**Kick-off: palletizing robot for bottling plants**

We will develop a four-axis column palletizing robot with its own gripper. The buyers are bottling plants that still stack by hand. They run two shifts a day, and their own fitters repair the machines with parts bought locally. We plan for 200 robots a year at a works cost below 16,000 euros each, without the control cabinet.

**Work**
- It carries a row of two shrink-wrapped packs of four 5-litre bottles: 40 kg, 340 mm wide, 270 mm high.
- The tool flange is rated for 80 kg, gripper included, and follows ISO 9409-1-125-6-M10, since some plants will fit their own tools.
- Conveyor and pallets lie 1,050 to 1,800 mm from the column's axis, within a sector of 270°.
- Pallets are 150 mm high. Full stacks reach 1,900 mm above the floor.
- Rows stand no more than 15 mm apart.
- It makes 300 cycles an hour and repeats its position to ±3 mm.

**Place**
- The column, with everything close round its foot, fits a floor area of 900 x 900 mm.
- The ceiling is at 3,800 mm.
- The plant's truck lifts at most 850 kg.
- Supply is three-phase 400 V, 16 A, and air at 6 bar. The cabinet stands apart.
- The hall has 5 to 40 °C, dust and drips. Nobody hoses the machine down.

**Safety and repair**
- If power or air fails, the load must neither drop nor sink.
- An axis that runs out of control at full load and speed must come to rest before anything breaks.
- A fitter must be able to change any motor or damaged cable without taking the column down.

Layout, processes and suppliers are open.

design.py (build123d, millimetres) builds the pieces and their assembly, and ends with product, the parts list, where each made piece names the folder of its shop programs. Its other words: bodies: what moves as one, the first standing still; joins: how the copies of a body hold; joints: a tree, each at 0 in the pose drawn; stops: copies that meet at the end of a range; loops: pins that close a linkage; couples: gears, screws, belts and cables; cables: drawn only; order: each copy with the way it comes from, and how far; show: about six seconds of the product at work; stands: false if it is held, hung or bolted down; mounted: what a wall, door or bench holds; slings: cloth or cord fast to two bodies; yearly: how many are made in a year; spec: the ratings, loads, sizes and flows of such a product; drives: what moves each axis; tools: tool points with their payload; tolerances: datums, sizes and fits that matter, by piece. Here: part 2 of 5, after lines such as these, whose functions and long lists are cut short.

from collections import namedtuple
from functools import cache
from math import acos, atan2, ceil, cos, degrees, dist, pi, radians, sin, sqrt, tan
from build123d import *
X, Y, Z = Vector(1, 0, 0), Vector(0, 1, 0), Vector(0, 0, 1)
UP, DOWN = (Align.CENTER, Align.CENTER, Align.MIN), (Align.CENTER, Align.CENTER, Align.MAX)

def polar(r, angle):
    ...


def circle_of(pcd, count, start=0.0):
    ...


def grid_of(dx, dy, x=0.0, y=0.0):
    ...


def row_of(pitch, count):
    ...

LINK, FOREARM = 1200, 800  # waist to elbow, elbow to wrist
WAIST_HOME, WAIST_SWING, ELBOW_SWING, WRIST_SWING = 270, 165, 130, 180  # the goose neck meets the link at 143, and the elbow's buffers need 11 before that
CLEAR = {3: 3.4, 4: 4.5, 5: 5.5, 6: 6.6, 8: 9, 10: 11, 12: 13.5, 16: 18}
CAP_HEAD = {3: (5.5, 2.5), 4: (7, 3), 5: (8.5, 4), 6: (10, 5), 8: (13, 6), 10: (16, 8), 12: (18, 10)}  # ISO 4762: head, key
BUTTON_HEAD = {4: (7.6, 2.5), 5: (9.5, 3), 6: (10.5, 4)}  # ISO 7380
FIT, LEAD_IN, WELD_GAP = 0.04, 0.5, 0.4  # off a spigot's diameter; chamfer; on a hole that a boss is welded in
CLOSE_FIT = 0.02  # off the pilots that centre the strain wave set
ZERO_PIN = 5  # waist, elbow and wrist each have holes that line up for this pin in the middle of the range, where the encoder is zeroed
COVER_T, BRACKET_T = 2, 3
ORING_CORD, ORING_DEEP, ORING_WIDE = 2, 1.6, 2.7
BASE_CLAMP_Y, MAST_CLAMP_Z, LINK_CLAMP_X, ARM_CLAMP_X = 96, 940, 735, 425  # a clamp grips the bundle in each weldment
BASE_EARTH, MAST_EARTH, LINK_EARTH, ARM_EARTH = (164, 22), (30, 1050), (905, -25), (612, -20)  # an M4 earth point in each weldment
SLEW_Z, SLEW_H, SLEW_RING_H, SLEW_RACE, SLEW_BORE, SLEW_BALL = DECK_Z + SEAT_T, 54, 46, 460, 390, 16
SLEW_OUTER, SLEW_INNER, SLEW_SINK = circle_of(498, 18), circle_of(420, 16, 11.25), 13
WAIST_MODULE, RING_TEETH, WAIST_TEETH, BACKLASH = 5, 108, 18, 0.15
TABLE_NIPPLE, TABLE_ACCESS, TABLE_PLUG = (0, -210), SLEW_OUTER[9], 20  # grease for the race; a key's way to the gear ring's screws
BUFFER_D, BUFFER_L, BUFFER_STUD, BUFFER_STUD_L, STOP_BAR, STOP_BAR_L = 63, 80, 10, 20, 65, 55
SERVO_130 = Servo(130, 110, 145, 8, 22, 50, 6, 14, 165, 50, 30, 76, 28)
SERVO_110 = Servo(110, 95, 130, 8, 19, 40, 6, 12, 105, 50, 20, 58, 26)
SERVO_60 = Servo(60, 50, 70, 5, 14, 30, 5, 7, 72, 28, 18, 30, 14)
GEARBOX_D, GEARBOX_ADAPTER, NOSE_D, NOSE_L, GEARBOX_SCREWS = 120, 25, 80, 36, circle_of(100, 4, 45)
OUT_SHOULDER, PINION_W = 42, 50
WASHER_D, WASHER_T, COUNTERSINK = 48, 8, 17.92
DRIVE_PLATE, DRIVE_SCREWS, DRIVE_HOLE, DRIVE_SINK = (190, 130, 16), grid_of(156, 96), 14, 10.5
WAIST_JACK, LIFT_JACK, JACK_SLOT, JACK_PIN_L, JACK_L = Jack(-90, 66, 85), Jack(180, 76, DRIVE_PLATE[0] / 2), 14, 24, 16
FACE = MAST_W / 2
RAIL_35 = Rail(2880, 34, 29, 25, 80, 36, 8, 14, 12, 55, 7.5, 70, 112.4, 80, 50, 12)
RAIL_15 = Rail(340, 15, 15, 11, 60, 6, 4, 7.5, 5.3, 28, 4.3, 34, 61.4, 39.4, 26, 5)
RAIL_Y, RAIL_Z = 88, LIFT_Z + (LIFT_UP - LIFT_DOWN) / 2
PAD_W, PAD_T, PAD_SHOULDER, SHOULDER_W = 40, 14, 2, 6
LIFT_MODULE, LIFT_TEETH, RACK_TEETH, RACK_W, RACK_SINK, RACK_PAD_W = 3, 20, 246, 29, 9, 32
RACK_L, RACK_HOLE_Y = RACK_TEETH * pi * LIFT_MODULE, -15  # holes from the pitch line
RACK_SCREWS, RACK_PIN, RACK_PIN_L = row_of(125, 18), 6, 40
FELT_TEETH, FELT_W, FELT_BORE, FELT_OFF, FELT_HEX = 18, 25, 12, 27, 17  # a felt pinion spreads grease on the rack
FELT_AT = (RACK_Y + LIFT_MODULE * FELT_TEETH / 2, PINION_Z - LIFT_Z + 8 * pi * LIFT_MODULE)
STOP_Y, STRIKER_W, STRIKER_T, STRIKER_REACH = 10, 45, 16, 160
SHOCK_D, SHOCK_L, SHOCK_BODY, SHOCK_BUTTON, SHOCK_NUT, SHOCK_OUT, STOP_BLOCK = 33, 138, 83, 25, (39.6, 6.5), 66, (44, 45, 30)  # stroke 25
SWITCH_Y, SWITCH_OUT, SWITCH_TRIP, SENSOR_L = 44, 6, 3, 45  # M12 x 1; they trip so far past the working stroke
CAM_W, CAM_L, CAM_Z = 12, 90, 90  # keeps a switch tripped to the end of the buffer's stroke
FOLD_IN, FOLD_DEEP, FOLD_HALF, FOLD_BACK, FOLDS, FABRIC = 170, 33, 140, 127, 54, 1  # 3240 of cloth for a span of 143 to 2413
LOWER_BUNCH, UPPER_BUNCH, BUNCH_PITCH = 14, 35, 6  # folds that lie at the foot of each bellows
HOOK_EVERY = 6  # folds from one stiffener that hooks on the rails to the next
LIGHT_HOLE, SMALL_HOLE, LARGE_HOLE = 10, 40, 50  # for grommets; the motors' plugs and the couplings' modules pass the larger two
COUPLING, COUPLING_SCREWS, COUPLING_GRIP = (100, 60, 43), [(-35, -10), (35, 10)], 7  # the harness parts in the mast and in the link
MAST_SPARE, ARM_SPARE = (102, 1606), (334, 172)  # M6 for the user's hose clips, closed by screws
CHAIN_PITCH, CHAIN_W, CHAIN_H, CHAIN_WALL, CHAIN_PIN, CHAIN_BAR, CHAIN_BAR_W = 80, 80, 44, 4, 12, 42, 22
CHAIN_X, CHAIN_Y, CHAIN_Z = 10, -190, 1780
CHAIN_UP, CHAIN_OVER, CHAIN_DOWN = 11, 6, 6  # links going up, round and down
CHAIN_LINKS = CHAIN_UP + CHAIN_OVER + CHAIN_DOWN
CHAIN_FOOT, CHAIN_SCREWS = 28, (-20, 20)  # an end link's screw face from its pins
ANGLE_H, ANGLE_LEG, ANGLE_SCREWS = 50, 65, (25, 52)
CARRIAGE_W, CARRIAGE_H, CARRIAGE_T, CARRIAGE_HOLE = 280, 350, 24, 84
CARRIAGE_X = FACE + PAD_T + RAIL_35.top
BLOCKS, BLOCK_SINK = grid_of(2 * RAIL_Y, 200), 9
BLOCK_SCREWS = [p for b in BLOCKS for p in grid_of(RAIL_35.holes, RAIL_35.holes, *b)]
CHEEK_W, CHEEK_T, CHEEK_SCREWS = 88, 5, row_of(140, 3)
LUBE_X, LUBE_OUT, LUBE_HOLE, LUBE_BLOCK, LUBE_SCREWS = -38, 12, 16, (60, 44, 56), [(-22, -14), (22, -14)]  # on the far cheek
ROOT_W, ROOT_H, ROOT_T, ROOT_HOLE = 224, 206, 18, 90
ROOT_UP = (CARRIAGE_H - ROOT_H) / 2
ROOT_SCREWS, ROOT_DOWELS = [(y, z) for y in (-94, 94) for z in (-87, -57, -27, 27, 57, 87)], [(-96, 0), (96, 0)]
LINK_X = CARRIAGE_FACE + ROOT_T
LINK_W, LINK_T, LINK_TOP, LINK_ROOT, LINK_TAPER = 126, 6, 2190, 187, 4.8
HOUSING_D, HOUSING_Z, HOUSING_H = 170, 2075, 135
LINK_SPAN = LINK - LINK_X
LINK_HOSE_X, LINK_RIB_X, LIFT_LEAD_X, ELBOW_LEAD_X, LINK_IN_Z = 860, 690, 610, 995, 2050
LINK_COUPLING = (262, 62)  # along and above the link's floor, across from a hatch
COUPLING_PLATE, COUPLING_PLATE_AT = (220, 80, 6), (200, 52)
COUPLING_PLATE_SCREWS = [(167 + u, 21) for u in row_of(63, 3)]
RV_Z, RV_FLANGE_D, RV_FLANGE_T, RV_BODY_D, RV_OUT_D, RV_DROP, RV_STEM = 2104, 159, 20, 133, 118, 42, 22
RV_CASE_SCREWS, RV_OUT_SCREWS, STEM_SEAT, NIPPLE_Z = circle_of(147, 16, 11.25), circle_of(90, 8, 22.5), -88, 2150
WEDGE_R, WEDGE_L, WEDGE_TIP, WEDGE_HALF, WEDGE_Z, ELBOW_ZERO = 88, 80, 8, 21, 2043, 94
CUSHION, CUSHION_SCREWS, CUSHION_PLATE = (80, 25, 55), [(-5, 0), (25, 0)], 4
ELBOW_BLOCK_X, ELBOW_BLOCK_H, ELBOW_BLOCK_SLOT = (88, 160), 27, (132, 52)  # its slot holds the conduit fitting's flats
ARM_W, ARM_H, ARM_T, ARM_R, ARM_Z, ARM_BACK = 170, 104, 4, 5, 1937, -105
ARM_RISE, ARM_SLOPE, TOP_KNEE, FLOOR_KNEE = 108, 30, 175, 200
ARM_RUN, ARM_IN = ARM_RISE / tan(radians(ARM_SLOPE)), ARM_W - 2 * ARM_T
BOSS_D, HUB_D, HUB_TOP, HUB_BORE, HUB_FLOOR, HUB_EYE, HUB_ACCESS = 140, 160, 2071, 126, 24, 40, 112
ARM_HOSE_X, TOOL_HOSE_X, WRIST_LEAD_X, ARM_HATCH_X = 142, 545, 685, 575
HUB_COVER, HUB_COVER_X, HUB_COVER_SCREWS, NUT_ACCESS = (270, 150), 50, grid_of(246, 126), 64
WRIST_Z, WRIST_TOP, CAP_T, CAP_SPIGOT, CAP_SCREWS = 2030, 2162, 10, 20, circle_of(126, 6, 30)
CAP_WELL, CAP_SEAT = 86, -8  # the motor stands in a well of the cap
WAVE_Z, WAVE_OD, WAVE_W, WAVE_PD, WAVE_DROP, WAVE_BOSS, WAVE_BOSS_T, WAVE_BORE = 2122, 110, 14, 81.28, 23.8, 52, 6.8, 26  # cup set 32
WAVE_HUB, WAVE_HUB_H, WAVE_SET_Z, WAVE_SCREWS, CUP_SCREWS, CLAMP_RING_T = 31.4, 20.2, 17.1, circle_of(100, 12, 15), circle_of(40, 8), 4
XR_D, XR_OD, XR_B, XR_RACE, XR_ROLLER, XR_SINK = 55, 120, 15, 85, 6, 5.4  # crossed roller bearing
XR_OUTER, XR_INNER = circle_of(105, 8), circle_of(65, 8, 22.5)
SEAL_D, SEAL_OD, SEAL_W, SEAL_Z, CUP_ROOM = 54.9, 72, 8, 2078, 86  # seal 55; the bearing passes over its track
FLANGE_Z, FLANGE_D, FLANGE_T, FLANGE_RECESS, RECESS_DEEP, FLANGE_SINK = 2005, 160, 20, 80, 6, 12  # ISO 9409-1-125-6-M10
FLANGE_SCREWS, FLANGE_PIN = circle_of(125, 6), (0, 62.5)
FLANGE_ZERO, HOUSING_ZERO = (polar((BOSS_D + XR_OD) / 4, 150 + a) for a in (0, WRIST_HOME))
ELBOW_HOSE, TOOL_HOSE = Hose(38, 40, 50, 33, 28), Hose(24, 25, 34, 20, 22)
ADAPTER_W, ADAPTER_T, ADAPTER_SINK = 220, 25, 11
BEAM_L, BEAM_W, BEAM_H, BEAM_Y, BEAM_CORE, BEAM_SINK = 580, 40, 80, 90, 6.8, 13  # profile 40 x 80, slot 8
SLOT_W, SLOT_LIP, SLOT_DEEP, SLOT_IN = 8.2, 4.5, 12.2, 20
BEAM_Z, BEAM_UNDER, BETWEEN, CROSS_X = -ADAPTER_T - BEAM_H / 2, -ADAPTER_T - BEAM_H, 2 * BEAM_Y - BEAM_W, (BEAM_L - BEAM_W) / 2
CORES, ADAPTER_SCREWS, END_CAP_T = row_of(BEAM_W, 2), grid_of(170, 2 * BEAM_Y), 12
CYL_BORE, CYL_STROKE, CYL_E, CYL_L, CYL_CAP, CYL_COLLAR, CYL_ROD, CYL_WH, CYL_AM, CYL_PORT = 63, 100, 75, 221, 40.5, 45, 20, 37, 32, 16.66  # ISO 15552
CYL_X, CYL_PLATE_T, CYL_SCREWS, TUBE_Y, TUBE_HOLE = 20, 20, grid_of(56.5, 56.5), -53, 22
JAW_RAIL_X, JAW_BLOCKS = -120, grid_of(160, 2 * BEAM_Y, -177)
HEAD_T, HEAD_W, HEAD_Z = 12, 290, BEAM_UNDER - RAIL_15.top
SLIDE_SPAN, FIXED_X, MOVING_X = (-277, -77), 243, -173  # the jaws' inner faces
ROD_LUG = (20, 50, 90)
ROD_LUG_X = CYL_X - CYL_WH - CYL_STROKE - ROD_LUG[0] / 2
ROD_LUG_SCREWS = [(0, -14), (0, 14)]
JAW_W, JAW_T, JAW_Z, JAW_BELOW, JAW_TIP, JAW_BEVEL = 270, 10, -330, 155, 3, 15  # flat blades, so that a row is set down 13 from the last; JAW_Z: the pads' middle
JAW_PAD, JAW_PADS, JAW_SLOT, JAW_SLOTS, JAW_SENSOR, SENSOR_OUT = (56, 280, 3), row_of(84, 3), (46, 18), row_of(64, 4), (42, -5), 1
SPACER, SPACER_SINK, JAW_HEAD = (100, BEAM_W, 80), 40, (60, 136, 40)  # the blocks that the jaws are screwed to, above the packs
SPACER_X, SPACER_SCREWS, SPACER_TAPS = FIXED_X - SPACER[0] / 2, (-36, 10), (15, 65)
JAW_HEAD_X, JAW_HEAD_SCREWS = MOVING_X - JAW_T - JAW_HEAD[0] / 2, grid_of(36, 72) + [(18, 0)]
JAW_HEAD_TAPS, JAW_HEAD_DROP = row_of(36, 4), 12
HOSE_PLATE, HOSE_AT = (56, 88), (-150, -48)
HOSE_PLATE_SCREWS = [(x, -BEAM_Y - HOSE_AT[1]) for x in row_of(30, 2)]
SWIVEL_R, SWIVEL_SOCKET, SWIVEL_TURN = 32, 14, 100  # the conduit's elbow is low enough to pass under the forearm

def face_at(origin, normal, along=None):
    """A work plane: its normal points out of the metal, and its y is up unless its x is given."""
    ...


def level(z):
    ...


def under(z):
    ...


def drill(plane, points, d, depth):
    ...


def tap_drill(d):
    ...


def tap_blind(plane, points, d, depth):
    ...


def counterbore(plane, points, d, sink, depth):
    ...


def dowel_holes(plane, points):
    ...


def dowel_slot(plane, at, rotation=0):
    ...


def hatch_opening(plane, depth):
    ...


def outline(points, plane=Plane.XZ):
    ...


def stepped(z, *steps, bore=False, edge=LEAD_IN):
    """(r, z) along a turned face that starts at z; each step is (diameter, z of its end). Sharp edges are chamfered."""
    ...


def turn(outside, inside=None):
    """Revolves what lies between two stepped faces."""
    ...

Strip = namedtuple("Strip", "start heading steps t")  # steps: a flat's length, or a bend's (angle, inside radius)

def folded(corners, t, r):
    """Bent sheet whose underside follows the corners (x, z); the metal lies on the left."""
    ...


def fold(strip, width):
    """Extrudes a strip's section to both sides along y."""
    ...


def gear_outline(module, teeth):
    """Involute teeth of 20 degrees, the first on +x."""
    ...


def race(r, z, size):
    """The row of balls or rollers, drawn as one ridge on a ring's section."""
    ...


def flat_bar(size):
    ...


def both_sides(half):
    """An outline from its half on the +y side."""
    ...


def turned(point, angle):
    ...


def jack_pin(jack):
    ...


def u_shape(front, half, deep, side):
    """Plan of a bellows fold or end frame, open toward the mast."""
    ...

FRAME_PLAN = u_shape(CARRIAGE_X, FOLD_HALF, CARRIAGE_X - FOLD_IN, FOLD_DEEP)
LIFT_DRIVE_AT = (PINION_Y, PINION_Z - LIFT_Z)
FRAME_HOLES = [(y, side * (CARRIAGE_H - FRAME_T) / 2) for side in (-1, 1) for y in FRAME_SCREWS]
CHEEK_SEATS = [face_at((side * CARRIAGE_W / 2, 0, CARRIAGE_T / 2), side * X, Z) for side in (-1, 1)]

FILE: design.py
def make_carriage_plate():
    with BuildPart() as plate:
        Box(CARRIAGE_W, CARRIAGE_H, CARRIAGE_T, align=UP)
        front = level(CARRIAGE_T)
        drill(front, [LIFT_DRIVE_AT], CARRIAGE_HOLE, CARRIAGE_T)
        counterbore(front, BLOCK_SCREWS, 8, BLOCK_SINK, CARRIAGE_T)
        drill(front, [Vector(p) + Vector(LIFT_DRIVE_AT) for p in DRIVE_SCREWS], 12, CARRIAGE_T)
        drill(front, [(y, z + ROOT_UP) for y, z in ROOT_SCREWS], 12, CARRIAGE_T)
        dowel_holes(front, [(y, z + ROOT_UP) for y, z in ROOT_DOWELS])
        dowel_holes(front, [Vector(LIFT_DRIVE_AT) + Vector(jack_pin(LIFT_JACK))])
        drill(front, [FELT_AT], 8, CARRIAGE_T)
        drill(front, FRAME_HOLES, CLEAR[5], CARRIAGE_T)
        for seat in CHEEK_SEATS:
            tap_blind(seat, [(0, z) for z in CHEEK_SCREWS], 5, 10)
    return plate.part


STRIKER_H = CARRIAGE_X - FACE - SWITCH_OUT - 2


def make_striker():
    return flat_bar((STRIKER_W, STRIKER_T, STRIKER_H))


def make_switch_cam():
    return flat_bar((CAM_W, CAM_L, STRIKER_H))


def cheek_blank():
    with BuildSketch() as blank, Locations(((CARRIAGE_T - CHEEK_W) / 2, 0)):
        RectangleRounded(CHEEK_W, CARRIAGE_H, 3)
    extrude(blank.sketch, amount=CHEEK_T)
    drill(level(CHEEK_T), [(0, z) for z in CHEEK_SCREWS], 6, CHEEK_T)


def make_cheek():
    with BuildPart() as cheek:
        cheek_blank()
    return cheek.part


def make_lubricator_cheek():
    with BuildPart() as cheek:
        cheek_blank()
        seat = face_at((LUBE_X, 0, CHEEK_T), Z)
        drill(seat, [(LUBE_OUT, 0)], LUBE_HOLE, CHEEK_T)
        drill(seat, LUBE_SCREWS, 5, CHEEK_T)
    return cheek.part


def make_root_flange():
    with BuildPart() as flange:
        with BuildSketch():
            RectangleRounded(ROOT_W, ROOT_H, 8)
        extrude(amount=ROOT_T)
        Hole(ROOT_HOLE / 2)
        drill(level(ROOT_T), ROOT_SCREWS, CLEAR[12], ROOT_T)
        dowel_holes(under(0), ROOT_DOWELS[:1])
        dowel_slot(under(0), ROOT_DOWELS[1])
    return flange.part


def chain_bends(lift=0.0):
    """The angle at each pin of the cable carrier; its loop rolls on at half the carriage's pace."""
    first = CHAIN_UP - 1 + lift / 2 / CHAIN_PITCH
    return [180 / CHAIN_OVER * max(0, min(1, k - first, first + CHAIN_OVER + 1 - k)) for k in range(CHAIN_LINKS)]


def chain_places():
    places, at, heading = [], Vector(CHAIN_X, CHAIN_Y, CHAIN_Z), 90
    for bend in chain_bends():
        heading -= bend
        way = Vector(cos(radians(heading)), 0, sin(radians(heading)))
        places.append(face_at(at, -Y, way).location)
        at = at + way * CHAIN_PITCH
    return places


CHAIN = chain_places()
CHAIN_END = CHAIN[-1].position
LINK_IN = LINK_W - 2 * LINK_T


def short_of_elbow(y):
    """Where the elbow housing's skin lies, y off the link's middle, counted from the root flange."""
    return LINK_SPAN - sqrt(HOUSING_D**2 / 4 - y * y)


LINK_TIP = short_of_elbow(LINK_IN / 2)
LINK_SIDE = [(0, 0), (0, -LINK_ROOT), (LINK_TIP, LINK_TIP * tan(radians(LINK_TAPER)) - LINK_ROOT), (LINK_TIP, 0)]


def make_link_top():
    with BuildPart() as top:
        Box(LINK_TIP - 6, LINK_IN, LINK_T, align=(Align.MIN, Align.CENTER, Align.MIN))
        drill(level(LINK_T), [(LINK_SPAN, 0)], HOUSING_D + WELD_GAP, LINK_T)
        drill(level(LINK_T), [(LINK_HOSE_X - LINK_X, 0)], ELBOW_HOSE.thread + 0.5, LINK_T)
        drill(level(LINK_T), [(ELBOW_LEAD_X - LINK_X, 0)], SMALL_HOLE, LINK_T)
        drill(level(LINK_T), [(LINK_CLAMP_X - LINK_X, 0)], 6, LINK_T)
        drill(level(LINK_T), [(LINK_EARTH[0] - LINK_X, LINK_EARTH[1])], 4, LINK_T)
    return top.part


def side_seat(at=(0, 0), z=0):
    """A plane on a side of the link, with x along the floor."""
    return Plane(Pos(0, -LINK_ROOT, z) * Rot(0, 0, LINK_TAPER) * Pos(*at))


def make_link_side():
    with BuildPart() as side:
        extrude(outline(LINK_SIDE, Plane.XY), amount=LINK_T)
        drill(side_seat(z=LINK_T), COUPLING_PLATE_SCREWS, CLEAR[6], LINK_T)
    return side.part


def make_coupling_plate():
    with BuildPart() as plate:
        with BuildSketch(), Locations(COUPLING_PLATE_AT):
            RectangleRounded(*COUPLING_PLATE[:2], 5)
        extrude(amount=COUPLING_PLATE[2])
        drill(level(COUPLING_PLATE[2]), COUPLING_PLATE_SCREWS, 6, COUPLING_PLATE[2])
        drill(face_at((*LINK_COUPLING, COUPLING_PLATE[2]), Z), COUPLING_SCREWS, 5, COUPLING_PLATE[2])
    return plate.part


def make_link_cable_side():
    with BuildPart() as side:
        extrude(outline(LINK_SIDE, Plane.XY), amount=LINK_T)
        x = CHAIN_END.X - LINK_X
        drill(level(LINK_T), [(x, LINK_IN_Z - LINK_TOP)], LARGE_HOLE, LINK_T)
        drill(level(LINK_T), [(x + CHAIN_FOOT + u, CHAIN_END.Z - CHAIN_BAR - LINK_TOP) for u in ANGLE_SCREWS], 6, LINK_T)
        hatch_opening(side_seat(LINK_COUPLING, LINK_T), LINK_T)
    return side.part


def along_floor(x):
    return (x - LINK_X) / cos(radians(LINK_TAPER))


def make_link_floor():
    with BuildPart() as floor:
        with Locations((LINK_T * tan(radians(LINK_TAPER)), 0)):
            Box(short_of_elbow(LINK_IN / 2) - 6, LINK_IN, LINK_T, align=(Align.MIN, Align.CENTER, Align.MIN))
        drill(level(LINK_T), [(along_floor(LINK), 0)], HOUSING_D + 2 * WELD_GAP, LINK_T)
        drill(level(LINK_T), [(along_floor(LIFT_LEAD_X), 0)], SMALL_HOLE, LINK_T)
        hatch_opening(face_at((along_floor(LINK_HOSE_X), 0, 0), -Z), LINK_T)
    return floor.part


LINK_RIB_H = round(LINK_ROOT - (LINK_RIB_X + LINK_T - LINK_X) * tan(radians(LINK_TAPER)) - 2 * LINK_T - 0.1, 1)


def make_link_rib():
    with BuildPart() as rib:
        Box(LINK_IN, LINK_RIB_H, LINK_T, align=UP)
        chamfer(rib.edges().filter_by(Axis.Z), 8)  # clears the seams
        Hole(ROOT_HOLE / 2)
    return rib.part


def oring_groove(d):
    return d + 2 * ORING_WIDE


RV_SEAT = RV_Z - HOUSING_Z
RV_SEATS = [(RV_FLANGE_D + 2, RV_SEAT), (oring_groove(RV_BODY_D), RV_SEAT + ORING_DEEP), (RV_BODY_D, RV_SEAT + 26)]
ELBOW_HOUSING = (stepped(0, (HOUSING_D, HOUSING_H), edge=1),
                 stepped(0, *RV_SEATS, (126, 97), (SERVO_110.spigot, HOUSING_H - ORING_DEEP), (oring_groove(SERVO_110.spigot), HOUSING_H), bore=True, edge=0.3))
GREASE_SEATS = [face_at((0, side * HOUSING_D / 2, NIPPLE_Z - HOUSING_Z), side * Y) for side in (-1, 1)]  # nipple and relief valve


def make_elbow_housing():
    with BuildPart() as housing:
        turn(*ELBOW_HOUSING)
        tap_blind(under(RV_SEAT), RV_CASE_SCREWS, 6, 12)
        tap_blind(level(HOUSING_H), servo_screws(SERVO_110), 8, 16)
        for seat in GREASE_SEATS:
            drill(seat, [(0, 0)], 6, 10)
            drill(seat, [(0, 0)], tap_drill(6), 30)
    return housing.part


WEDGE_FLANK = [(WEDGE_R + r, WEDGE_TIP / 2 + r * tan(radians(WEDGE_HALF))) for r in (0, WEDGE_L)]
WEDGE_H = LINK_TOP - LINK_ROOT + (LINK_SPAN - WEDGE_R) * tan(radians(LINK_TAPER)) - WEDGE_Z  # at its tip
WEDGE_TOP = face_at((WEDGE_R, 0, WEDGE_H), Z.rotate(Axis.Y, LINK_TAPER), X.rotate(Axis.Y, LINK_TAPER))
CUSHION_AT = (Vector(WEDGE_FLANK[0]) + Vector(WEDGE_FLANK[1])) / 2
CUSHION_SEATS = [face_at((CUSHION_AT.X, side * CUSHION_AT.Y, CUSHION[1] / 2), polar(1, side * (90 + WEDGE_HALF)), polar(1, side * WEDGE_HALF)) for side in (-1, 1)]


def make_elbow_stop_lug():
    """x counts from the elbow's axis toward the mast; the top follows the link's floor."""
    with BuildPart() as lug:
        extrude(outline(both_sides(WEDGE_FLANK), Plane.XY), amount=WEDGE_H + 1)
        split(bisect_by=WEDGE_TOP, keep=Keep.BOTTOM)
        for seat in CUSHION_SEATS:
            tap_blind(seat, CUSHION_SCREWS, 6, 10)
        drill(under(0), [(ELBOW_ZERO, 0)], ZERO_PIN, 12)
    return lug.part


def make_elbow_stop_block():
    """Each flank lies where a buffer's face is a degree past the range."""
    link = 180 - ELBOW_SWING - 1
    x0, y0 = turned(CUSHION_SEATS[0].offset(CUSHION[2]).origin, link)
    slot_x, slot_w = ELBOW_BLOCK_SLOT
    with BuildPart() as block:
        extrude(outline(both_sides([(x, y0 + (x - x0) * tan(radians(link - WEDGE_HALF))) for x in ELBOW_BLOCK_X]), Plane.XY), amount=ELBOW_BLOCK_H)
        with BuildSketch():
            SlotCenterPoint((ELBOW_BLOCK_X[1], 0), (slot_x, 0), slot_w)
        extrude(amount=ELBOW_BLOCK_H, mode=Mode.SUBTRACT)
        fillet(block.edges().filter_by(Axis.Z).group_by(Axis.X)[-1], 2)
    return block.part


# ================================================================ forearm and wrist
def goose_neck(knee, z, end):
    return [(ARM_BACK + ARM_T, z), (knee, z), (knee + ARM_RUN, z + ARM_RISE), (end, z + ARM_RISE)]


ARM_TOP = folded(goose_neck(TOP_KNEE + ARM_T * tan(radians(ARM_SLOPE / 2)), ARM_H - ARM_T, FOREARM), ARM_T, ARM_R)
ARM_FLOOR = folded(goose_neck(FLOOR_KNEE, 0, FOREARM), ARM_T, ARM_R)
ARM_NOSE = Strip((0, -ARM_W / 2), 0, [(180, ARM_IN / 2)], ARM_T)
SLOPE_HATCH = face_at((TOP_KNEE + ARM_RUN / 2, 0, ARM_H + ARM_RISE / 2), Z.rotate(Axis.Y, -ARM_SLOPE), X.rotate(Axis.Y, -ARM_SLOPE))
ARM_HATCH = face_at((ARM_HATCH_X, 0, ARM_RISE), -Z)


def wrist_eye(z):
    """The round end of the forearm's top or floor, which the wrist housing passes through."""
    with Locations((FOREARM, 0, z)):
        Cylinder(ARM_IN / 2, ARM_T, align=DOWN)
    drill(level(z), [(FOREARM, 0)], BOSS_D + WELD_GAP, ARM_T)


def make_forearm_side():
    with BuildPart() as side:
        extrude(outline(goose_neck(FLOOR_KNEE, 0, FOREARM) + goose_neck(TOP_KNEE, ARM_H, FOREARM)[::-1], Plane.XY), amount=ARM_T)
        fillet(side.edges().filter_by(Axis.Z).filter_by_position(Axis.X, 0, FOREARM - 1), ARM_R + ARM_T / 2)
        drill(level(ARM_T), [ARM_SPARE], 6, ARM_T)
    return side.part


def make_forearm_top():
    with BuildPart() as top:
        fold(ARM_TOP, ARM_IN)
        wrist_eye(ARM_RISE + ARM_H)
        drill(level(ARM_H), [(0, 0)], BOSS_D + WELD_GAP, ARM_T)
        drill(level(ARM_H), [(ARM_HOSE_X, 0)], ELBOW_HOSE.thread + 0.5, ARM_T)
        drill(level(ARM_RISE + ARM_H), [(TOOL_HOSE_X, 0)], TOOL_HOSE.thread + 0.5, ARM_T)
        drill(level(ARM_RISE + ARM_H), [(WRIST_LEAD_X, 0)], SMALL_HOLE, ARM_T)
        drill(level(ARM_RISE + ARM_H), [(ARM_CLAMP_X, 0), ARM_EARTH], 4, ARM_T)
        drill(level(ARM_H), [(-ELBOW_ZERO, 0)], ZERO_PIN, ARM_T)
        hatch_opening(SLOPE_HATCH, ARM_T)
    return top.part


def make_forearm_floor():
    with BuildPart() as floor:
        fold(ARM_FLOOR, ARM_IN)
        wrist_eye(ARM_RISE + ARM_T)
        drill(under(0), [(0, 0)], HUB_ACCESS, ARM_T)
        drill(under(0), [(ARM_HOSE_X, 0)], NUT_ACCESS, ARM_T)
        drill(under(0), [(x + HUB_COVER_X, y) for x, y in HUB_COVER_SCREWS], 4, ARM_T)
        drill(under(0), [(-ELBOW_ZERO, 0)], ZERO_PIN, ARM_T)
        hatch_opening(ARM_HATCH, ARM_T)
    return floor.part


def make_forearm_end():
    return flat_bar((ARM_W, ARM_H, ARM_T))


def make_forearm_nose():
    with BuildPart() as nose:
        fold(ARM_NOSE, ARM_H)
    return nose.part


HUB_SEAT = RV_Z - RV_DROP - ARM_Z
HUB = (stepped(ARM_T, (BOSS_D, ARM_H), (HUB_D, HUB_TOP - ARM_Z)),
       stepped(ARM_T, (HUB_BORE, HUB_SEAT - HUB_FLOOR), (HUB_EYE, HUB_SEAT), (RV_OUT_D, HUB_SEAT + 5), (RV_BODY_D + 3, HUB_TOP - ARM_Z), bore=True))


def make_forearm_hub():
    with BuildPart() as hub:
        turn(*HUB)
        drill(level(HUB_SEAT), RV_OUT_SCREWS, CLEAR[10], HUB_FLOOR)
    return hub.part


WRIST_H, SEAL_SEAT = WRIST_TOP - WRIST_Z, SEAL_Z + SEAL_W - WRIST_Z
WRIST_HOUSING = (stepped(0, (BOSS_D, WRIST_H)),
                 stepped(0, (XR_OD, XR_B), (92, SEAL_SEAT - SEAL_W - 1), (SEAL_OD, SEAL_SEAT), (60, SEAL_SEAT + 4), (CUP_ROOM, WAVE_Z - WRIST_Z), (WAVE_OD, WRIST_H), bore=True))


def make_wrist_housing():
    with BuildPart() as housing:
        turn(*WRIST_HOUSING)
        tap_blind(under(XR_B), XR_OUTER, 5, 12)
        tap_blind(level(WAVE_Z - WRIST_Z), WAVE_SCREWS, 5, 10)
        tap_blind(level(WRIST_H), CAP_SCREWS, 5, 12)
        drill(face_at(HOUSING_ZERO, -Z), [(0, 0)], ZERO_PIN, 10)
    return housing.part


WRIST_CAP = (stepped(-CAP_SPIGOT, (WAVE_OD - CLOSE_FIT, 0), (BOSS_D, CAP_T)),
             stepped(-CAP_SPIGOT, (SERVO_60.spigot, CAP_SEAT), (CAP_WELL, CAP_T), bore=True))


def make_wrist_cap():
    with BuildPart() as cap:
        turn(*WRIST_CAP)
        drill(level(CAP_T), CAP_SCREWS, CLEAR[5], CAP_T)
        drill(level(CAP_SEAT), servo_screws(SERVO_60), 5, CAP_SEAT + CAP_SPIGOT)
    return cap.part


XR_SEAT, CUP_SEAT = WRIST_Z - FLANGE_Z, WAVE_Z - WAVE_DROP - FLANGE_Z
TRACK_TOP = CUP_SEAT - 2  # leaves the cup's diaphragm free
WRIST_SHAFT = (stepped(0, (FLANGE_D, FLANGE_T), (78, XR_SEAT), (XR_D - CLOSE_FIT, XR_SEAT + XR_B))[:-1]
               + stepped(XR_SEAT + XR_B, (SEAL_D, TRACK_TOP), (WAVE_BOSS, CUP_SEAT), (WAVE_BORE - CLOSE_FIT, CUP_SEAT + 5))[1:],
               stepped(0, (FLANGE_RECESS, RECESS_DEEP), (0, CUP_SEAT + 5), bore=True))


def make_tool_flange():
    with BuildPart() as shaft:
        turn(*WRIST_SHAFT)
        drill(level(FLANGE_T), FLANGE_SCREWS, 10, FLANGE_T)
        dowel_holes(face_at(FLANGE_PIN, -Z), [(0, 0)])  # 10 H7
        counterbore(under(0), XR_INNER, 5, FLANGE_SINK, XR_SEAT)
        tap_blind(level(CUP_SEAT), CUP_SCREWS, 8, 17)
        drill(level(FLANGE_T), [FLANGE_ZERO], ZERO_PIN, FLANGE_T)
    return shaft.part


def make_cup_clamp_ring():
    with BuildPart() as ring:
        Cylinder(WAVE_BOSS / 2 + 1, CLAMP_RING_T, align=UP)
        Hole(WAVE_BORE / 2)
        drill(level(CLAMP_RING_T), CUP_SCREWS, CLEAR[8], CLAMP_RING_T)
    return ring.part


# ================================================================ clamp
def make_tool_adapter():
    with BuildPart() as plate:
        with BuildSketch():
            RectangleRounded(ADAPTER_W, ADAPTER_W, 10)
        extrude(amount=-ADAPTER_T)
        turn(stepped(-1, (FLANGE_RECESS - FIT, RECESS_DEEP - 1)))  # spigot for ISO 9409-1-125-6-M10
        counterbore(under(-ADAPTER_T), FLANGE_SCREWS, 10, ADAPTER_SINK, ADAPTER_T)
        dowel_slot(level(0), FLANGE_PIN, 90)
        drill(level(0), ADAPTER_SCREWS + [FLANGE_ZERO], CLEAR[8], ADAPTER_T)
    return plate.part


def beam_outline():
    """Profile 40 x 80 with six slots: its outline and its middle void."""
    slot = [(-SLOT_W / 2, 0), (-SLOT_W / 2, SLOT_LIP), (-SLOT_IN / 2, SLOT_LIP), (-SLOT_IN / 2, 7.5), (-5.3, SLOT_DEEP)]
    slot += [(-u, v) for u, v in slot[::-1]]
    points = []
    for k, (long, far, slots) in enumerate([(BEAM_W, BEAM_H, [0]), (BEAM_H, BEAM_W, CORES)] * 2):
        side = [(2 - long / 2, 0), *((c + u, v) for c in slots for u, v in slot), (long / 2 - 2, 0)]
        points += [Vector(u, v - far / 2).rotate(Axis.Z, 90 * k) for u, v in side]
    void = [(16, -7), (16, 7), (11, 7), (5, 13), (-5, 13), (-11, 7), (-16, 7), (-16, -7), (-11, -7), (-5, -13), (5, -13), (11, -7)]
    return [(round(p.X, 2), round(p.Y, 2)) for p in points], void


def beam(length):
    rim, void = beam_outline()
    with BuildSketch() as section:
        Polygon(*rim, align=None)
        Polygon(*void, align=None, mode=Mode.SUBTRACT)
        with Locations(*[(0, z) for z in CORES]):
            Circle(BEAM_CORE / 2, mode=Mode.SUBTRACT)
    extrude(section.sketch, amount=length / 2, both=True)


BEAM_SCREWS = [(x, z) for x in (-CROSS_X, CROSS_X, CYL_X - CYL_PLATE_T / 2) for z in CORES]


def make_side_beam():
    with BuildPart() as profile:
        beam(BEAM_L)
        counterbore(face_at((BEAM_W / 2, 0, 0), X, Z), BEAM_SCREWS, 8, BEAM_SINK, BEAM_W)
    return profile.part


def make_cross_beam():
    with BuildPart() as profile:
        beam(BETWEEN)
        for end in (level(BETWEEN / 2), under(-BETWEEN / 2)):
            drill(end, [(0, z) for z in CORES], 8, 20)
    return profile.part


def make_cylinder_plate():
    with BuildPart() as plate:
        Box(BETWEEN, BEAM_H - 4, CYL_PLATE_T, align=UP)
        Hole(CYL_COLLAR / 2)
        drill(level(CYL_PLATE_T), CYL_SCREWS, CLEAR[8], CYL_PLATE_T)
        drill(level(CYL_PLATE_T), [(-TUBE_Y, 0), (TUBE_Y, 0)], TUBE_HOLE, CYL_PLATE_T)
        for side in (-1, 1):
            tap_blind(face_at((side * BETWEEN / 2, 0, CYL_PLATE_T / 2), side * X), [(z, 0) for z in CORES], 8, 20)
    return plate.part


JAW_BLOCK_SCREWS = [p for b in JAW_BLOCKS for p in grid_of(RAIL_15.holes, RAIL_15.holes, *b)]
SPACER_BOLTS = [(SPACER_X + x, y) for x in SPACER_SCREWS for y in (-BEAM_Y, BEAM_Y)]
JAW_HEAD_BOLTS = [(JAW_HEAD_X + x, y) for x, y in JAW_HEAD_SCREWS]


def make_slide_plate():
    with BuildPart() as plate:
        with BuildSketch(), Locations((sum(SLIDE_SPAN) / 2, 0)):
            RectangleRounded(SLIDE_SPAN[1] - SLIDE_SPAN[0], HEAD_W, 8)
        extrude(amount=HEAD_T)
        drill(level(HEAD_T), JAW_BLOCK_SCREWS, CLEAR[4], HEAD_T)
        drill(level(HEAD_T), [(ROD_LUG_X, y) for _, y in ROD_LUG_SCREWS] + JAW_HEAD_BOLTS, CLEAR[8], HEAD_T)
    return plate.part


def make_jaw_head():
    with BuildPart() as bar:
        Box(*JAW_HEAD, align=DOWN)
        tap_blind(level(0), JAW_HEAD_SCREWS, 8, 20)
        tap_blind(face_at((JAW_HEAD[0] / 2, 0, -JAW_HEAD_DROP), X), [(y, 0) for y in JAW_HEAD_TAPS], 10, 23)
    return bar.part


def make_spacer_bar():
    with BuildPart() as bar:
        Box(*SPACER, align=DOWN)
        counterbore(under(-SPACER[2]), [(x, 0) for x in SPACER_SCREWS], 8, SPACER_SINK, SPACER[2])
        tap_blind(face_at((SPACER[0] / 2, 0, 0), X), [(0, -z) for z in SPACER_TAPS], 10, 23)
    return bar.part


def make_rod_lug():
    with BuildPart() as lug:
        Box(*ROD_LUG, align=UP)
        drill(face_at((ROD_LUG[0] / 2, 0, BEAM_Z - HEAD_Z), X), [(0, 0)], 17, ROD_LUG[0])
        tap_blind(under(0), ROD_LUG_SCREWS, 8, 18)
    return lug.part


JAW_SCREWS = {"tool": [(y, BEAM_UNDER - z - JAW_Z) for y in (-BEAM_Y, BEAM_Y) for z in SPACER_TAPS],
              "jaw": [(y, HEAD_Z - HEAD_T - JAW_HEAD_DROP - JAW_Z) for y in JAW_HEAD_TAPS]}
BEVEL = face_at((0, -JAW_BELOW, JAW_TIP), Z.rotate(Axis.X, JAW_BEVEL))


def blade(top, screws):
    """Lies on its gripping face, with its head toward +y; the bevel leads it past the row that stands."""
    with BuildSketch() as blank:
        with Locations((0, -JAW_BELOW)):
            RectangleRounded(JAW_W, top - JAW_Z + JAW_BELOW, 8, align=(Align.CENTER, Align.MIN))
        with Locations(*[(x, y) for x in JAW_PADS for y in JAW_SLOTS]):
            SlotOverall(*JAW_SLOT, rotation=90, mode=Mode.SUBTRACT)
    extrude(blank.sketch, amount=JAW_T)
    split(bisect_by=BEVEL, keep=Keep.BOTTOM)
    drill(level(JAW_T), screws, CLEAR[10], JAW_T)


def make_jaw():
    with BuildPart() as jaw:
        blade(BEAM_UNDER, JAW_SCREWS["tool"])
    return jaw.part


def make_moving_jaw():
    with BuildPart() as jaw:
        blade(HEAD_Z - HEAD_T, JAW_SCREWS["jaw"])
        drill(level(JAW_T), [JAW_SENSOR], 12, JAW_T)
    return jaw.part


def make_jaw_pad():
    with BuildPart() as pad:
        with BuildSketch():
            RectangleRounded(*JAW_PAD[:2], 8)
        extrude(amount=JAW_PAD[2])
    return pad.part


def make_conduit_plate():
    with BuildPart() as plate:
        with BuildSketch(), Locations((0, (HOSE_PLATE[1] - BEAM_W) / 2 - BEAM_Y - HOSE_AT[1])):
            RectangleRounded(*HOSE_PLATE, 8)
        extrude(amount=BRACKET_T)
        Hole(TOOL_HOSE.thread / 2 + 0.25)
        drill(level(BRACKET_T), HOSE_PLATE_SCREWS, CLEAR[4], BRACKET_T)
    return plate.part


# ================================================================ bought parts, to their outside sizes
def hexagon(af, z, height, mode=Mode.ADD):
    with BuildSketch(level(z)) as flats:
        RegularPolygon(af / 2, 6, major_radius=False)
    extrude(flats.sketch, amount=height, mode=mode)


def rod(d, low, high, mode=Mode.ADD, at=(0, 0)):
    with Locations((*at, low)):
        Cylinder(d / 2, high - low, align=UP, mode=mode)


@cache
def make_cap_screw(d, length):
    with BuildPart() as screw:
        turn([(d / 2 - 0.1 * d, -length), (d / 2, 0.1 * d - length), (d / 2, 0), (CAP_HEAD[d][0] / 2, 0), (CAP_HEAD[d][0] / 2, d)])
        hexagon(CAP_HEAD[d][1], d, -0.55 * d, Mode.SUBTRACT)
    return screw.part


@cache
def make_button_screw(d, length):
    head, key = BUTTON_HEAD[d]
    with BuildPart() as screw:
        turn([(d / 2, -length), (d / 2, 0), (head / 2, 0), (head / 2, 0.1 * d), (0.4 * head, 0.35 * d), (0.22 * head, 0.55 * d)])
        hexagon(key, 0.55 * d, -0.35 * d, Mode.SUBTRACT)
    return screw.part


def make_countersunk_screw(d, length):
    with BuildPart() as screw:
        turn([(d / 2, -length), (d / 2, (d - COUNTERSINK) / 2), (COUNTERSINK / 2, 0)])
        hexagon(5, 0, -3.5, Mode.SUBTRACT)
    return screw.part


def make_set_screw(d, length):
    with BuildPart() as screw:
        turn(stepped(-length, (d, 0), edge=0.4))
        hexagon(d / 2, 0, -2.3, Mode.SUBTRACT)
    return screw.part


def make_dowel(d, length):
    with BuildPart() as pin:
        turn(stepped(0, (d, length), edge=d / 10))
    return pin.part


def make_spring_pin():
    with BuildPart() as pin:
        Cylinder(RACK_PIN / 2, RACK_PIN_L, align=DOWN)
        chamfer(pin.edges().filter_by(GeomType.CIRCLE), 1.3, 0.6)
        Hole(RACK_PIN / 2 - 1.2)
        Box(0.72, RACK_PIN, RACK_PIN_L, align=(Align.CENTER, Align.MAX, Align.MAX), mode=Mode.SUBTRACT)
    return pin.part


def make_screw_plug():
    with BuildPart() as plug:
        turn(stepped(-14, (TABLE_PLUG, -2.25), (TABLE_PLUG - 2.4, 0), (25, 4)))
        hexagon(10, 4, -7.5, Mode.SUBTRACT)
    return plug.part


def make_nut(d, af, height):
    with BuildPart() as nut:
        hexagon(af, 0, height)
        Hole(d / 2)
    return nut.part


def make_washer(bore, d, t):
    with BuildPart() as washer:
        rod(d, 0, t)
        Hole(bore / 2)
    return washer.part


def make_oring(bore):
    with BuildPart() as ring:
        Torus((bore + ORING_CORD) / 2, ORING_CORD / 2)
    return ring.part


def make_key(box):
    wide, high, long = box.key
    with BuildPart() as key:
        with BuildSketch():
            SlotOverall(long, wide)
        extrude(amount=high)
    return key.part


def make_slot_nut(d):
    with BuildPart() as nut:
        half = [(3.9, 1.2), (3.9, 0), (6.75, 0), (6.75, -4), (4.35, -6.4)]
        extrude(outline(half + [(-y, z) for y, z in half[::-1]], Plane.YZ.offset(3)), amount=11, both=True)
        with Locations((11.65, 0, -5.95)):
            Sphere(1.75)  # the sprung ball, which presses on the slot's floor
        Hole(d / 2)
    return nut.part


def make_beam_cap():
    with BuildPart() as cap:
        with BuildSketch():
            RectangleRounded(BEAM_W, BEAM_H, 4)
        extrude(amount=END_CAP_T)
        extrude(outline([(1.0025 * x, y) for x, y in beam_outline()[1]], Plane.XY), amount=-8)  # its crush ribs grip in the void
    return cap.part


def make_waist_buffer():
    with BuildPart() as buffer:
        turn(stepped(-BUFFER_STUD_L, (BUFFER_STUD, 0), (BUFFER_D, BUFFER_L)))
    return buffer.part


def make_lift_buffer():
    """Its body passes through z = 0, with its plunger out; body and plunger are one solid"""
    with BuildPart() as shock:
        end = SHOCK_OUT - SHOCK_L
        turn(stepped(end, (SHOCK_D, end + SHOCK_BODY), (10, SHOCK_OUT - 12), (SHOCK_BUTTON, SHOCK_OUT)))
    return shock.part


def make_buffer_lock_nut():
    with BuildPart() as nut:
        rod(SHOCK_NUT[0], 0, SHOCK_NUT[1])
        Hole(SHOCK_D / 2)
        with PolarLocations(SHOCK_NUT[0] / 2, 4, 45):
            Box(3, 5, SHOCK_NUT[1], align=UP, mode=Mode.SUBTRACT)
    return nut.part


def make_elbow_buffer():
    with BuildPart() as buffer:
        Box(*CUSHION, align=UP)
        counterbore(level(CUSHION[2]), CUSHION_SCREWS, 6, CUSHION[2] - CUSHION_PLATE, CUSHION[2])
    return buffer.part


def make_zero_plug():
    with BuildPart() as plug:
        turn(stepped(-8, (ZERO_PIN + 0.2, 0), (10, 2)))
    return plug.part


def make_felt_pinion():
    with BuildPart() as wheel:
        extrude(gear_outline(LIFT_MODULE, FELT_TEETH), amount=FELT_W)
        Hole(FELT_BORE / 2)
    return wheel.part


def make_felt_axle():
    with BuildPart() as axle:
        turn(stepped(-12, (8, 1), (FELT_BORE - 0.1, FELT_OFF + FELT_W + 0.1), (22, FELT_OFF + FELT_W + 3)))
        hexagon(FELT_HEX, 0, FELT_OFF - 0.1)
    return axle.part


def make_harness_coupling():
    with BuildPart() as coupling:  # socket and plug, mated under their locking lever
        Box(*COUPLING, align=UP)
        chamfer(coupling.edges().filter_by(Axis.Y).group_by(Axis.Z)[-1], 5)
        Box(14, COUPLING[1] + 6, COUPLING[2] + 3, align=UP)
        counterbore(level(COUPLING[2]), COUPLING_SCREWS, 5, COUPLING[2] - COUPLING_GRIP, COUPLING[2])
    return coupling.part


def make_grommet(hole, rim=5, high=6):
    """Its shank widens to a barb, which grips behind walls of 4 to 8."""
    with BuildPart() as grommet:
        r = hole / 2
        turn([(r - 1, -13), (r + min(0.8, hole / 25), -9), (r, -3), (r, 0), *stepped(0, (hole + 2 * rim, high), edge=high / 4)], stepped(-13, (hole - 6, high), bore=True, edge=1))
    return grommet.part


def make_conduit_fitting(hose):
    with BuildPart() as fitting:
        turn(stepped(-14, (hose.thread, 1), (hose.body - 2, hose.high), edge=1))
        hexagon(hose.body, 0, 7)
        Hole(hose.bore / 2)
        rod(hose.d + 1, 8, hose.high, Mode.SUBTRACT)
    return fitting.part


def make_conduit_elbow(hose):
    with BuildPart() as elbow:
        turn(stepped(-11, (hose.thread, 1), edge=1))
        hexagon(hose.body, 0, 5)
        for d, mode in ((hose.body - 6, Mode.ADD), (hose.bore, Mode.SUBTRACT)):
            with BuildSketch():
                Circle(d / 2)
            revolve(axis=Axis((SWIVEL_R, 0, 0), Y), revolution_arc=90, mode=mode)
        rod(hose.bore, -11, 0, Mode.SUBTRACT)
        with Locations(face_at((SWIVEL_R, 0, SWIVEL_R), X)):
            Cylinder(hose.body / 2 - 1, SWIVEL_SOCKET, align=UP)
            Cylinder(hose.d / 2 + 0.5, SWIVEL_SOCKET, align=UP, mode=Mode.SUBTRACT)
    return elbow.part

def make_slewing_gear_ring():
    with BuildPart() as ring:
        extrude(gear_outline(WAIST_MODULE, RING_TEETH), amount=SLEW_RING_H)
        r = SLEW_RACE / 2 + 0.05
        revolve(outline([(0, 0), (r, 0), *race(r, SLEW_H / 2, SLEW_BALL), (r, SLEW_H), (0, SLEW_H)]), Axis.Z, mode=Mode.SUBTRACT)
        counterbore(level(SLEW_RING_H), SLEW_OUTER, 12, SLEW_SINK, SLEW_RING_H)
    return ring.part


def make_slewing_inner_ring():
    with BuildPart() as ring:
        r, low = SLEW_RACE / 2 - 0.08, SLEW_H - SLEW_RING_H
        turn([(r, low), *race(r, SLEW_H / 2, SLEW_BALL), (r, SLEW_H - LEAD_IN), (r - LEAD_IN, SLEW_H)], stepped(low, (SLEW_BORE, SLEW_H), bore=True))
        drill(level(SLEW_H), SLEW_INNER, 12, 25)
        drill(level(SLEW_H), [TABLE_NIPPLE], 6, SLEW_H / 2)  # its grease port
    return ring.part


def servo_screws(s):
    return circle_of(s.circle, 4, 45)


def servo_plugs(s):
    """Where the power and the encoder cable leave; the large frame has angled plugs."""
    z, out = s.stator + s.brake - 20, s.frame / 2
    return [((out + s.plug - 2, y, z + 45), Z) if s == SERVO_130 else ((out + 1.5 * s.plug, y, z), X) for y in row_of(1.4 * s.plug, 2)]


def servo_section(s, z, height, inset=0):
    with BuildSketch(level(z)) as section:
        RectangleRounded(s.frame - 2 * inset, s.frame - 2 * inset, s.frame / 20)
        with PolarLocations(s.circle / 2 + 10, 4, 45):
            SlotCenterToCenter(20, CAP_HEAD[s.screw][0] + 3, mode=Mode.SUBTRACT)
    extrude(section.sketch, amount=height)


@cache
def make_servo_stator(s):
    with BuildPart() as case:
        with BuildSketch():
            RectangleRounded(s.frame, s.frame, s.frame / 12)
        extrude(amount=s.flange)
        servo_section(s, s.flange, s.stator + s.brake - s.flange, inset=2)
        servo_section(s, 2 * s.flange, s.stator - 3 * s.flange)
        fit, spigot_l = (CLOSE_FIT, 3) if s == SERVO_60 else (FIT, 5)
        rod(s.spigot - fit, -spigot_l, 0)
        for (x, y, z), way in servo_plugs(s):
            with Locations(face_at((s.frame / 2 - 3, y, s.stator + s.brake - 20), X)):
                Cylinder(s.plug / 2, 1.5 * s.plug + 3, align=UP)
            if way == Z:
                rod(s.plug - 4, z - 45, z, at=(x, y))
        Hole(s.shaft / 2 + 0.03)
        rod(s.rotor + 1, s.flange + 6, s.stator - 12, Mode.SUBTRACT)
        rod(s.frame - 22, s.stator, s.stator + s.brake, Mode.SUBTRACT)
        drill(level(s.flange), servo_screws(s), CLEAR[s.screw], s.flange)
    return case.part


@cache
def make_servo_rotor(s):
    with BuildPart() as rotor:
        rod(s.shaft, -s.shaft_l, s.stator + s.brake + 8)
        rod(s.rotor, s.flange + 6.2, s.stator - 12.2)
        with Locations((0, s.shaft / 2, 3 - s.shaft_l)):
            Box(s.key, 0.8 * s.key, s.shaft_l / 2, align=UP)  # the key that comes with it
        drill(under(-s.shaft_l), [(0, 0)], s.key, 16)
    return rotor.part


def make_servo_brake(s):
    with BuildPart() as brake:
        z, top, d = s.stator, s.stator + s.brake - 4, s.frame - 24
        turn(stepped(z, (d, top - 10), (0.8 * d, top - 5), (d, top)), stepped(z, (s.shaft + 0.2, top), bore=True))
    return brake.part


def make_servo_encoder(s):
    with BuildPart() as cap:
        z = s.stator + s.brake
        servo_section(s, z, s.encoder - 3, inset=1)
        turn(stepped(z + s.encoder - 4, (0.8 * s.frame, z + s.encoder), edge=1))
        rod(s.shaft + 1, z, z + 9, Mode.SUBTRACT)
    return cap.part


def make_gearbox_case(box):
    with BuildPart() as case:
        top = box.length - GEARBOX_ADAPTER
        turn(stepped(-NOSE_L, (NOSE_D - FIT, 0), (GEARBOX_D, top)), stepped(-NOSE_L, (box.collar + 0.06, 22), (92, top), bore=True))
        drill(under(0), GEARBOX_SCREWS, 10, 18)
    return case.part


PINCH = face_at((4, -15, -15), X)  # seat of the input hub's clamp screw


def make_gearbox_adapter():
    with BuildPart() as adapter:
        with BuildSketch():
            RectangleRounded(SERVO_130.frame, SERVO_130.frame, SERVO_130.frame / 12)
        extrude(amount=-GEARBOX_ADAPTER)
        Hole(44.06 / 2)
        rod(SERVO_130.spigot, -6, 0, Mode.SUBTRACT)
        drill(level(0), servo_screws(SERVO_130), 8, 20)
        drill(PINCH.offset(SERVO_130.frame), [(0, 0)], 11, SERVO_130.frame)
    return adapter.part


OUT_END = 1 - OUT_SHOULDER - PINION_W


def key_seat(box):
    return face_at((box.shaft / 2 - box.key_sunk, 0, -OUT_SHOULDER - PINION_W / 2), X, Z)


def make_gearbox_output(box):
    wide, high, long = box.key
    with BuildPart() as shaft:
        turn(stepped(OUT_END, (box.shaft, -OUT_SHOULDER), (box.collar, 22.2), (90, box.length - 60)))
        with BuildSketch(key_seat(box)):
            SlotOverall(long, wide)
        extrude(amount=high, mode=Mode.SUBTRACT)
        drill(under(OUT_END), [(0, 0)], 8, 19)
    return shaft.part


def motor_socket(s, top, spare=1):
    """The keyed bore for a servo's shaft."""
    rod(s.shaft, -s.shaft_l - spare, top, Mode.SUBTRACT)
    with Locations((0, s.shaft / 2, top)):
        Box(s.key, 0.8 * s.key + 0.6, s.shaft_l + top, align=DOWN, mode=Mode.SUBTRACT)


def make_gearbox_input():
    with BuildPart() as hub:
        turn(stepped(-59.8, (44, -8)))
        motor_socket(SERVO_130, -8)
        Box(1.5, 22, 34, align=(Align.CENTER, Align.MAX, Align.MAX), mode=Mode.SUBTRACT)
        drill(PINCH.offset(20), [(0, 0)], 9, 20)
        drill(PINCH, [(0, 0)], CLEAR[5], 4)
        drill(PINCH, [(0, 0)], 5, 24)
    return hub.part


def make_cycloidal_case():
    with BuildPart() as case:
        r = RV_OUT_D / 2 + 0.05
        turn(stepped(-34, (RV_BODY_D, -RV_FLANGE_T), (RV_FLANGE_D, 0), (RV_BODY_D - FIT, 20)), [(r, -34), *race(r, -25, 6), *race(r, 12, 6), (r, 20)])
        drill(level(0), RV_CASE_SCREWS, CLEAR[6], RV_FLANGE_T)
    return case.part


def make_cycloidal_output():
    with BuildPart() as carrier:
        r = (RV_OUT_D - FIT) / 2
        turn([(r - LEAD_IN, -RV_DROP), (r, LEAD_IN - RV_DROP), *race(r, -25, 6), *race(r, 12, 6), (r, 23)])
        rod(RV_STEM + 0.2, -30, 23, Mode.SUBTRACT)
        drill(under(-RV_DROP), RV_OUT_SCREWS, 10, 19)
    return carrier.part


def make_cycloidal_input():
    with BuildPart() as gear:
        turn(stepped(RV_SEAT - HOUSING_H - 28, (RV_STEM, -50), (36, -8)))
        motor_socket(SERVO_110, -8, spare=0)
        Hole(CLEAR[6] / 2)
        drill(level(STEM_SEAT), [(0, 0)], 12, HOUSING_H)
    return gear.part


def make_circular_spline():
    with BuildPart() as ring:
        turn(stepped(0, (WAVE_OD - CLOSE_FIT, WAVE_W)), stepped(0, (1.002 * WAVE_PD, WAVE_W), bore=True))
        drill(level(WAVE_W), WAVE_SCREWS, CLEAR[5], WAVE_W)
    return ring.part


def make_flexspline():
    with BuildPart() as cup:
        r, b, low = 0.4965 * WAVE_PD, WAVE_BOSS / 2, -WAVE_DROP
        turn([(b, low), (b, low + 0.5), (r - 4, low + 0.5), (r - 0.5, low + 4), (r - 0.5, -1), (r, 0), (r, WAVE_W)],
             [(WAVE_BORE / 2, low), (WAVE_BORE / 2, low + WAVE_BOSS_T), (b, low + WAVE_BOSS_T), (b, low + 1.5), (r - 4.5, low + 1.5), (r - 1.5, low + 4.5), (r - 1.5, WAVE_W)])
        drill(level(low + WAVE_BOSS_T), CUP_SCREWS, CLEAR[8], WAVE_BOSS_T)
    return cup.part


WAVE_SETS = [face_at(way * WAVE_HUB / 2 + Z * WAVE_SET_Z, way) for way in (X, -Y)]


def make_wave_generator():
    with BuildPart() as plug:  # hub and cam are one solid; the Oldham coupling between them lets the cam centre itself
        turn(stepped(0, (0.95 * WAVE_PD, WAVE_W - 0.3), (WAVE_HUB, WAVE_HUB_H)))
        motor_socket(SERVO_60, WAVE_HUB_H)
        for seat in WAVE_SETS:
            drill(seat, [(0, 0)], 4, WAVE_HUB / 2)
    return plug.part


def make_crossed_roller_outer():
    with BuildPart() as ring:
        r = XR_RACE / 2 + 0.1
        turn(stepped(0, (XR_OD, XR_B)), [(r, 0), *race(r, XR_B / 2, XR_ROLLER), (r, XR_B)])
        counterbore(under(0), XR_OUTER, 5, XR_SINK, XR_B)
    return ring.part


def make_crossed_roller_inner():
    with BuildPart() as ring:
        r = XR_RACE / 2
        turn([(r, 0), *race(r, XR_B / 2, XR_ROLLER), (r, XR_B)], stepped(0, (XR_D, XR_B), bore=True))
        drill(under(0), XR_INNER, 5, XR_B)
    return ring.part


def make_shaft_seal():
    with BuildPart() as seal:
        r, out = SEAL_D / 2, SEAL_OD / 2
        revolve(outline([(r + 2, 0), (out, 0), (out, SEAL_W), (out - 2, SEAL_W), (out - 2, 2), (r + 3.5, 2), (r + 2.5, 7), (r, 7), (r, 5.5)]), Axis.Z)
    return seal.part


def rail_section(r, play):
    w, n, h = r.wide / 2 + play, r.waist / 2 + play, r.high
    half = [(w, -play), (w, 0.45 * h), (n, 0.58 * h), (n, 0.68 * h), (w, 0.8 * h), (w, h + play)]
    return outline(half + [(-y, z) for y, z in half[::-1]], Plane.YZ)


def rail_holes(r):
    return [(x, 0) for x in row_of(r.pitch, r.count)]


def make_rail(r):
    with BuildPart() as rail:
        extrude(rail_section(r, 0), amount=r.length / 2, both=True)
        drill(level(r.high), rail_holes(r), CLEAR[r.screw], r.high)
        drill(level(r.high), rail_holes(r), r.head, r.sink)
    return rail.part


def make_rail_block(r):
    with BuildPart() as block:
        with Locations((0, 0, r.gap)):
            Box(r.steel_l, r.block_w, r.top - r.gap, align=UP)
            Box(r.block_l, r.block_w - 2, r.top - r.gap - 2, align=UP)
        extrude(rail_section(r, 0.05), amount=r.block_l, both=True, mode=Mode.SUBTRACT)
        drill(level(r.top), grid_of(r.holes, r.holes), r.screw, r.deep)
    return block.part


def make_rack():
    with BuildPart() as rack:
        m, flank, teeth = LIFT_MODULE, tan(radians(20)), []
        root, tip = pi * m / 4 + 1.25 * m * flank, pi * m / 4 - m * flank
        for x in row_of(pi * m, RACK_TEETH):
            teeth += [(x - root, -1.25 * m), (x - tip, m), (x + tip, m), (x + root, -1.25 * m)]
        end = RACK_L / 2 - 0.2
        extrude(outline([(-end, m - RACK_W), (-end, -1.25 * m), *teeth, (end, -1.25 * m), (end, m - RACK_W)], Plane.XY), amount=RACK_W)
        counterbore(level(RACK_W), [(x, RACK_HOLE_Y) for x in RACK_SCREWS], 8, RACK_SINK, RACK_W)
        drill(level(RACK_W), [(0, RACK_HOLE_Y)], RACK_PIN, RACK_W)
    return rack.part


def make_bellows(length, bunched):
    """Pleated fabric with a flat cuff at each end; the lowest folds may lie bunched."""
    cuff, low = 1.5, bunched * BUNCH_PITCH
    creases = [cuff + k * BUNCH_PITCH / 2 for k in range(2 * bunched)]
    creases += [cuff + low + k * (length - 2 * cuff - low) / (2 * (FOLDS - bunched)) for k in range(2 * (FOLDS - bunched) + 1)]
    with BuildPart() as bellows:
        for k, z in enumerate(creases):
            out = FOLD_DEEP - FABRIC if k % 2 else 2 * FABRIC
            with BuildSketch(level(z)):
                Polygon(*u_shape(FOLD_IN + out, FOLD_HALF - FOLD_DEEP + out, FABRIC, FABRIC), align=None)
        loft(ruled=True)
        for z in (0, length - cuff):
            extrude(outline(FRAME_PLAN, level(z)), amount=cuff)
        groove, crease, tip = FACE + PAD_T + 0.63 * RAIL_35.high, FOLD_HALF - FOLD_DEEP + 3 * FABRIC, RAIL_Y + RAIL_35.waist / 2 + 1
        with BuildSketch(*map(level, creases[2 * HOOK_EVERY:-1:2 * HOOK_EVERY])):  # of the stiffeners only the hooks are drawn
            Polygon((groove - 1, tip), (groove + 1, tip), (groove + 7, crease), (groove - 7, crease), align=None)
            mirror(about=Plane.XZ)
        extrude(amount=FABRIC / 2, both=True)
    return bellows.part


CHAIN_SEAT = face_at((CHAIN_BAR, CHAIN_FOOT, 0), Y)
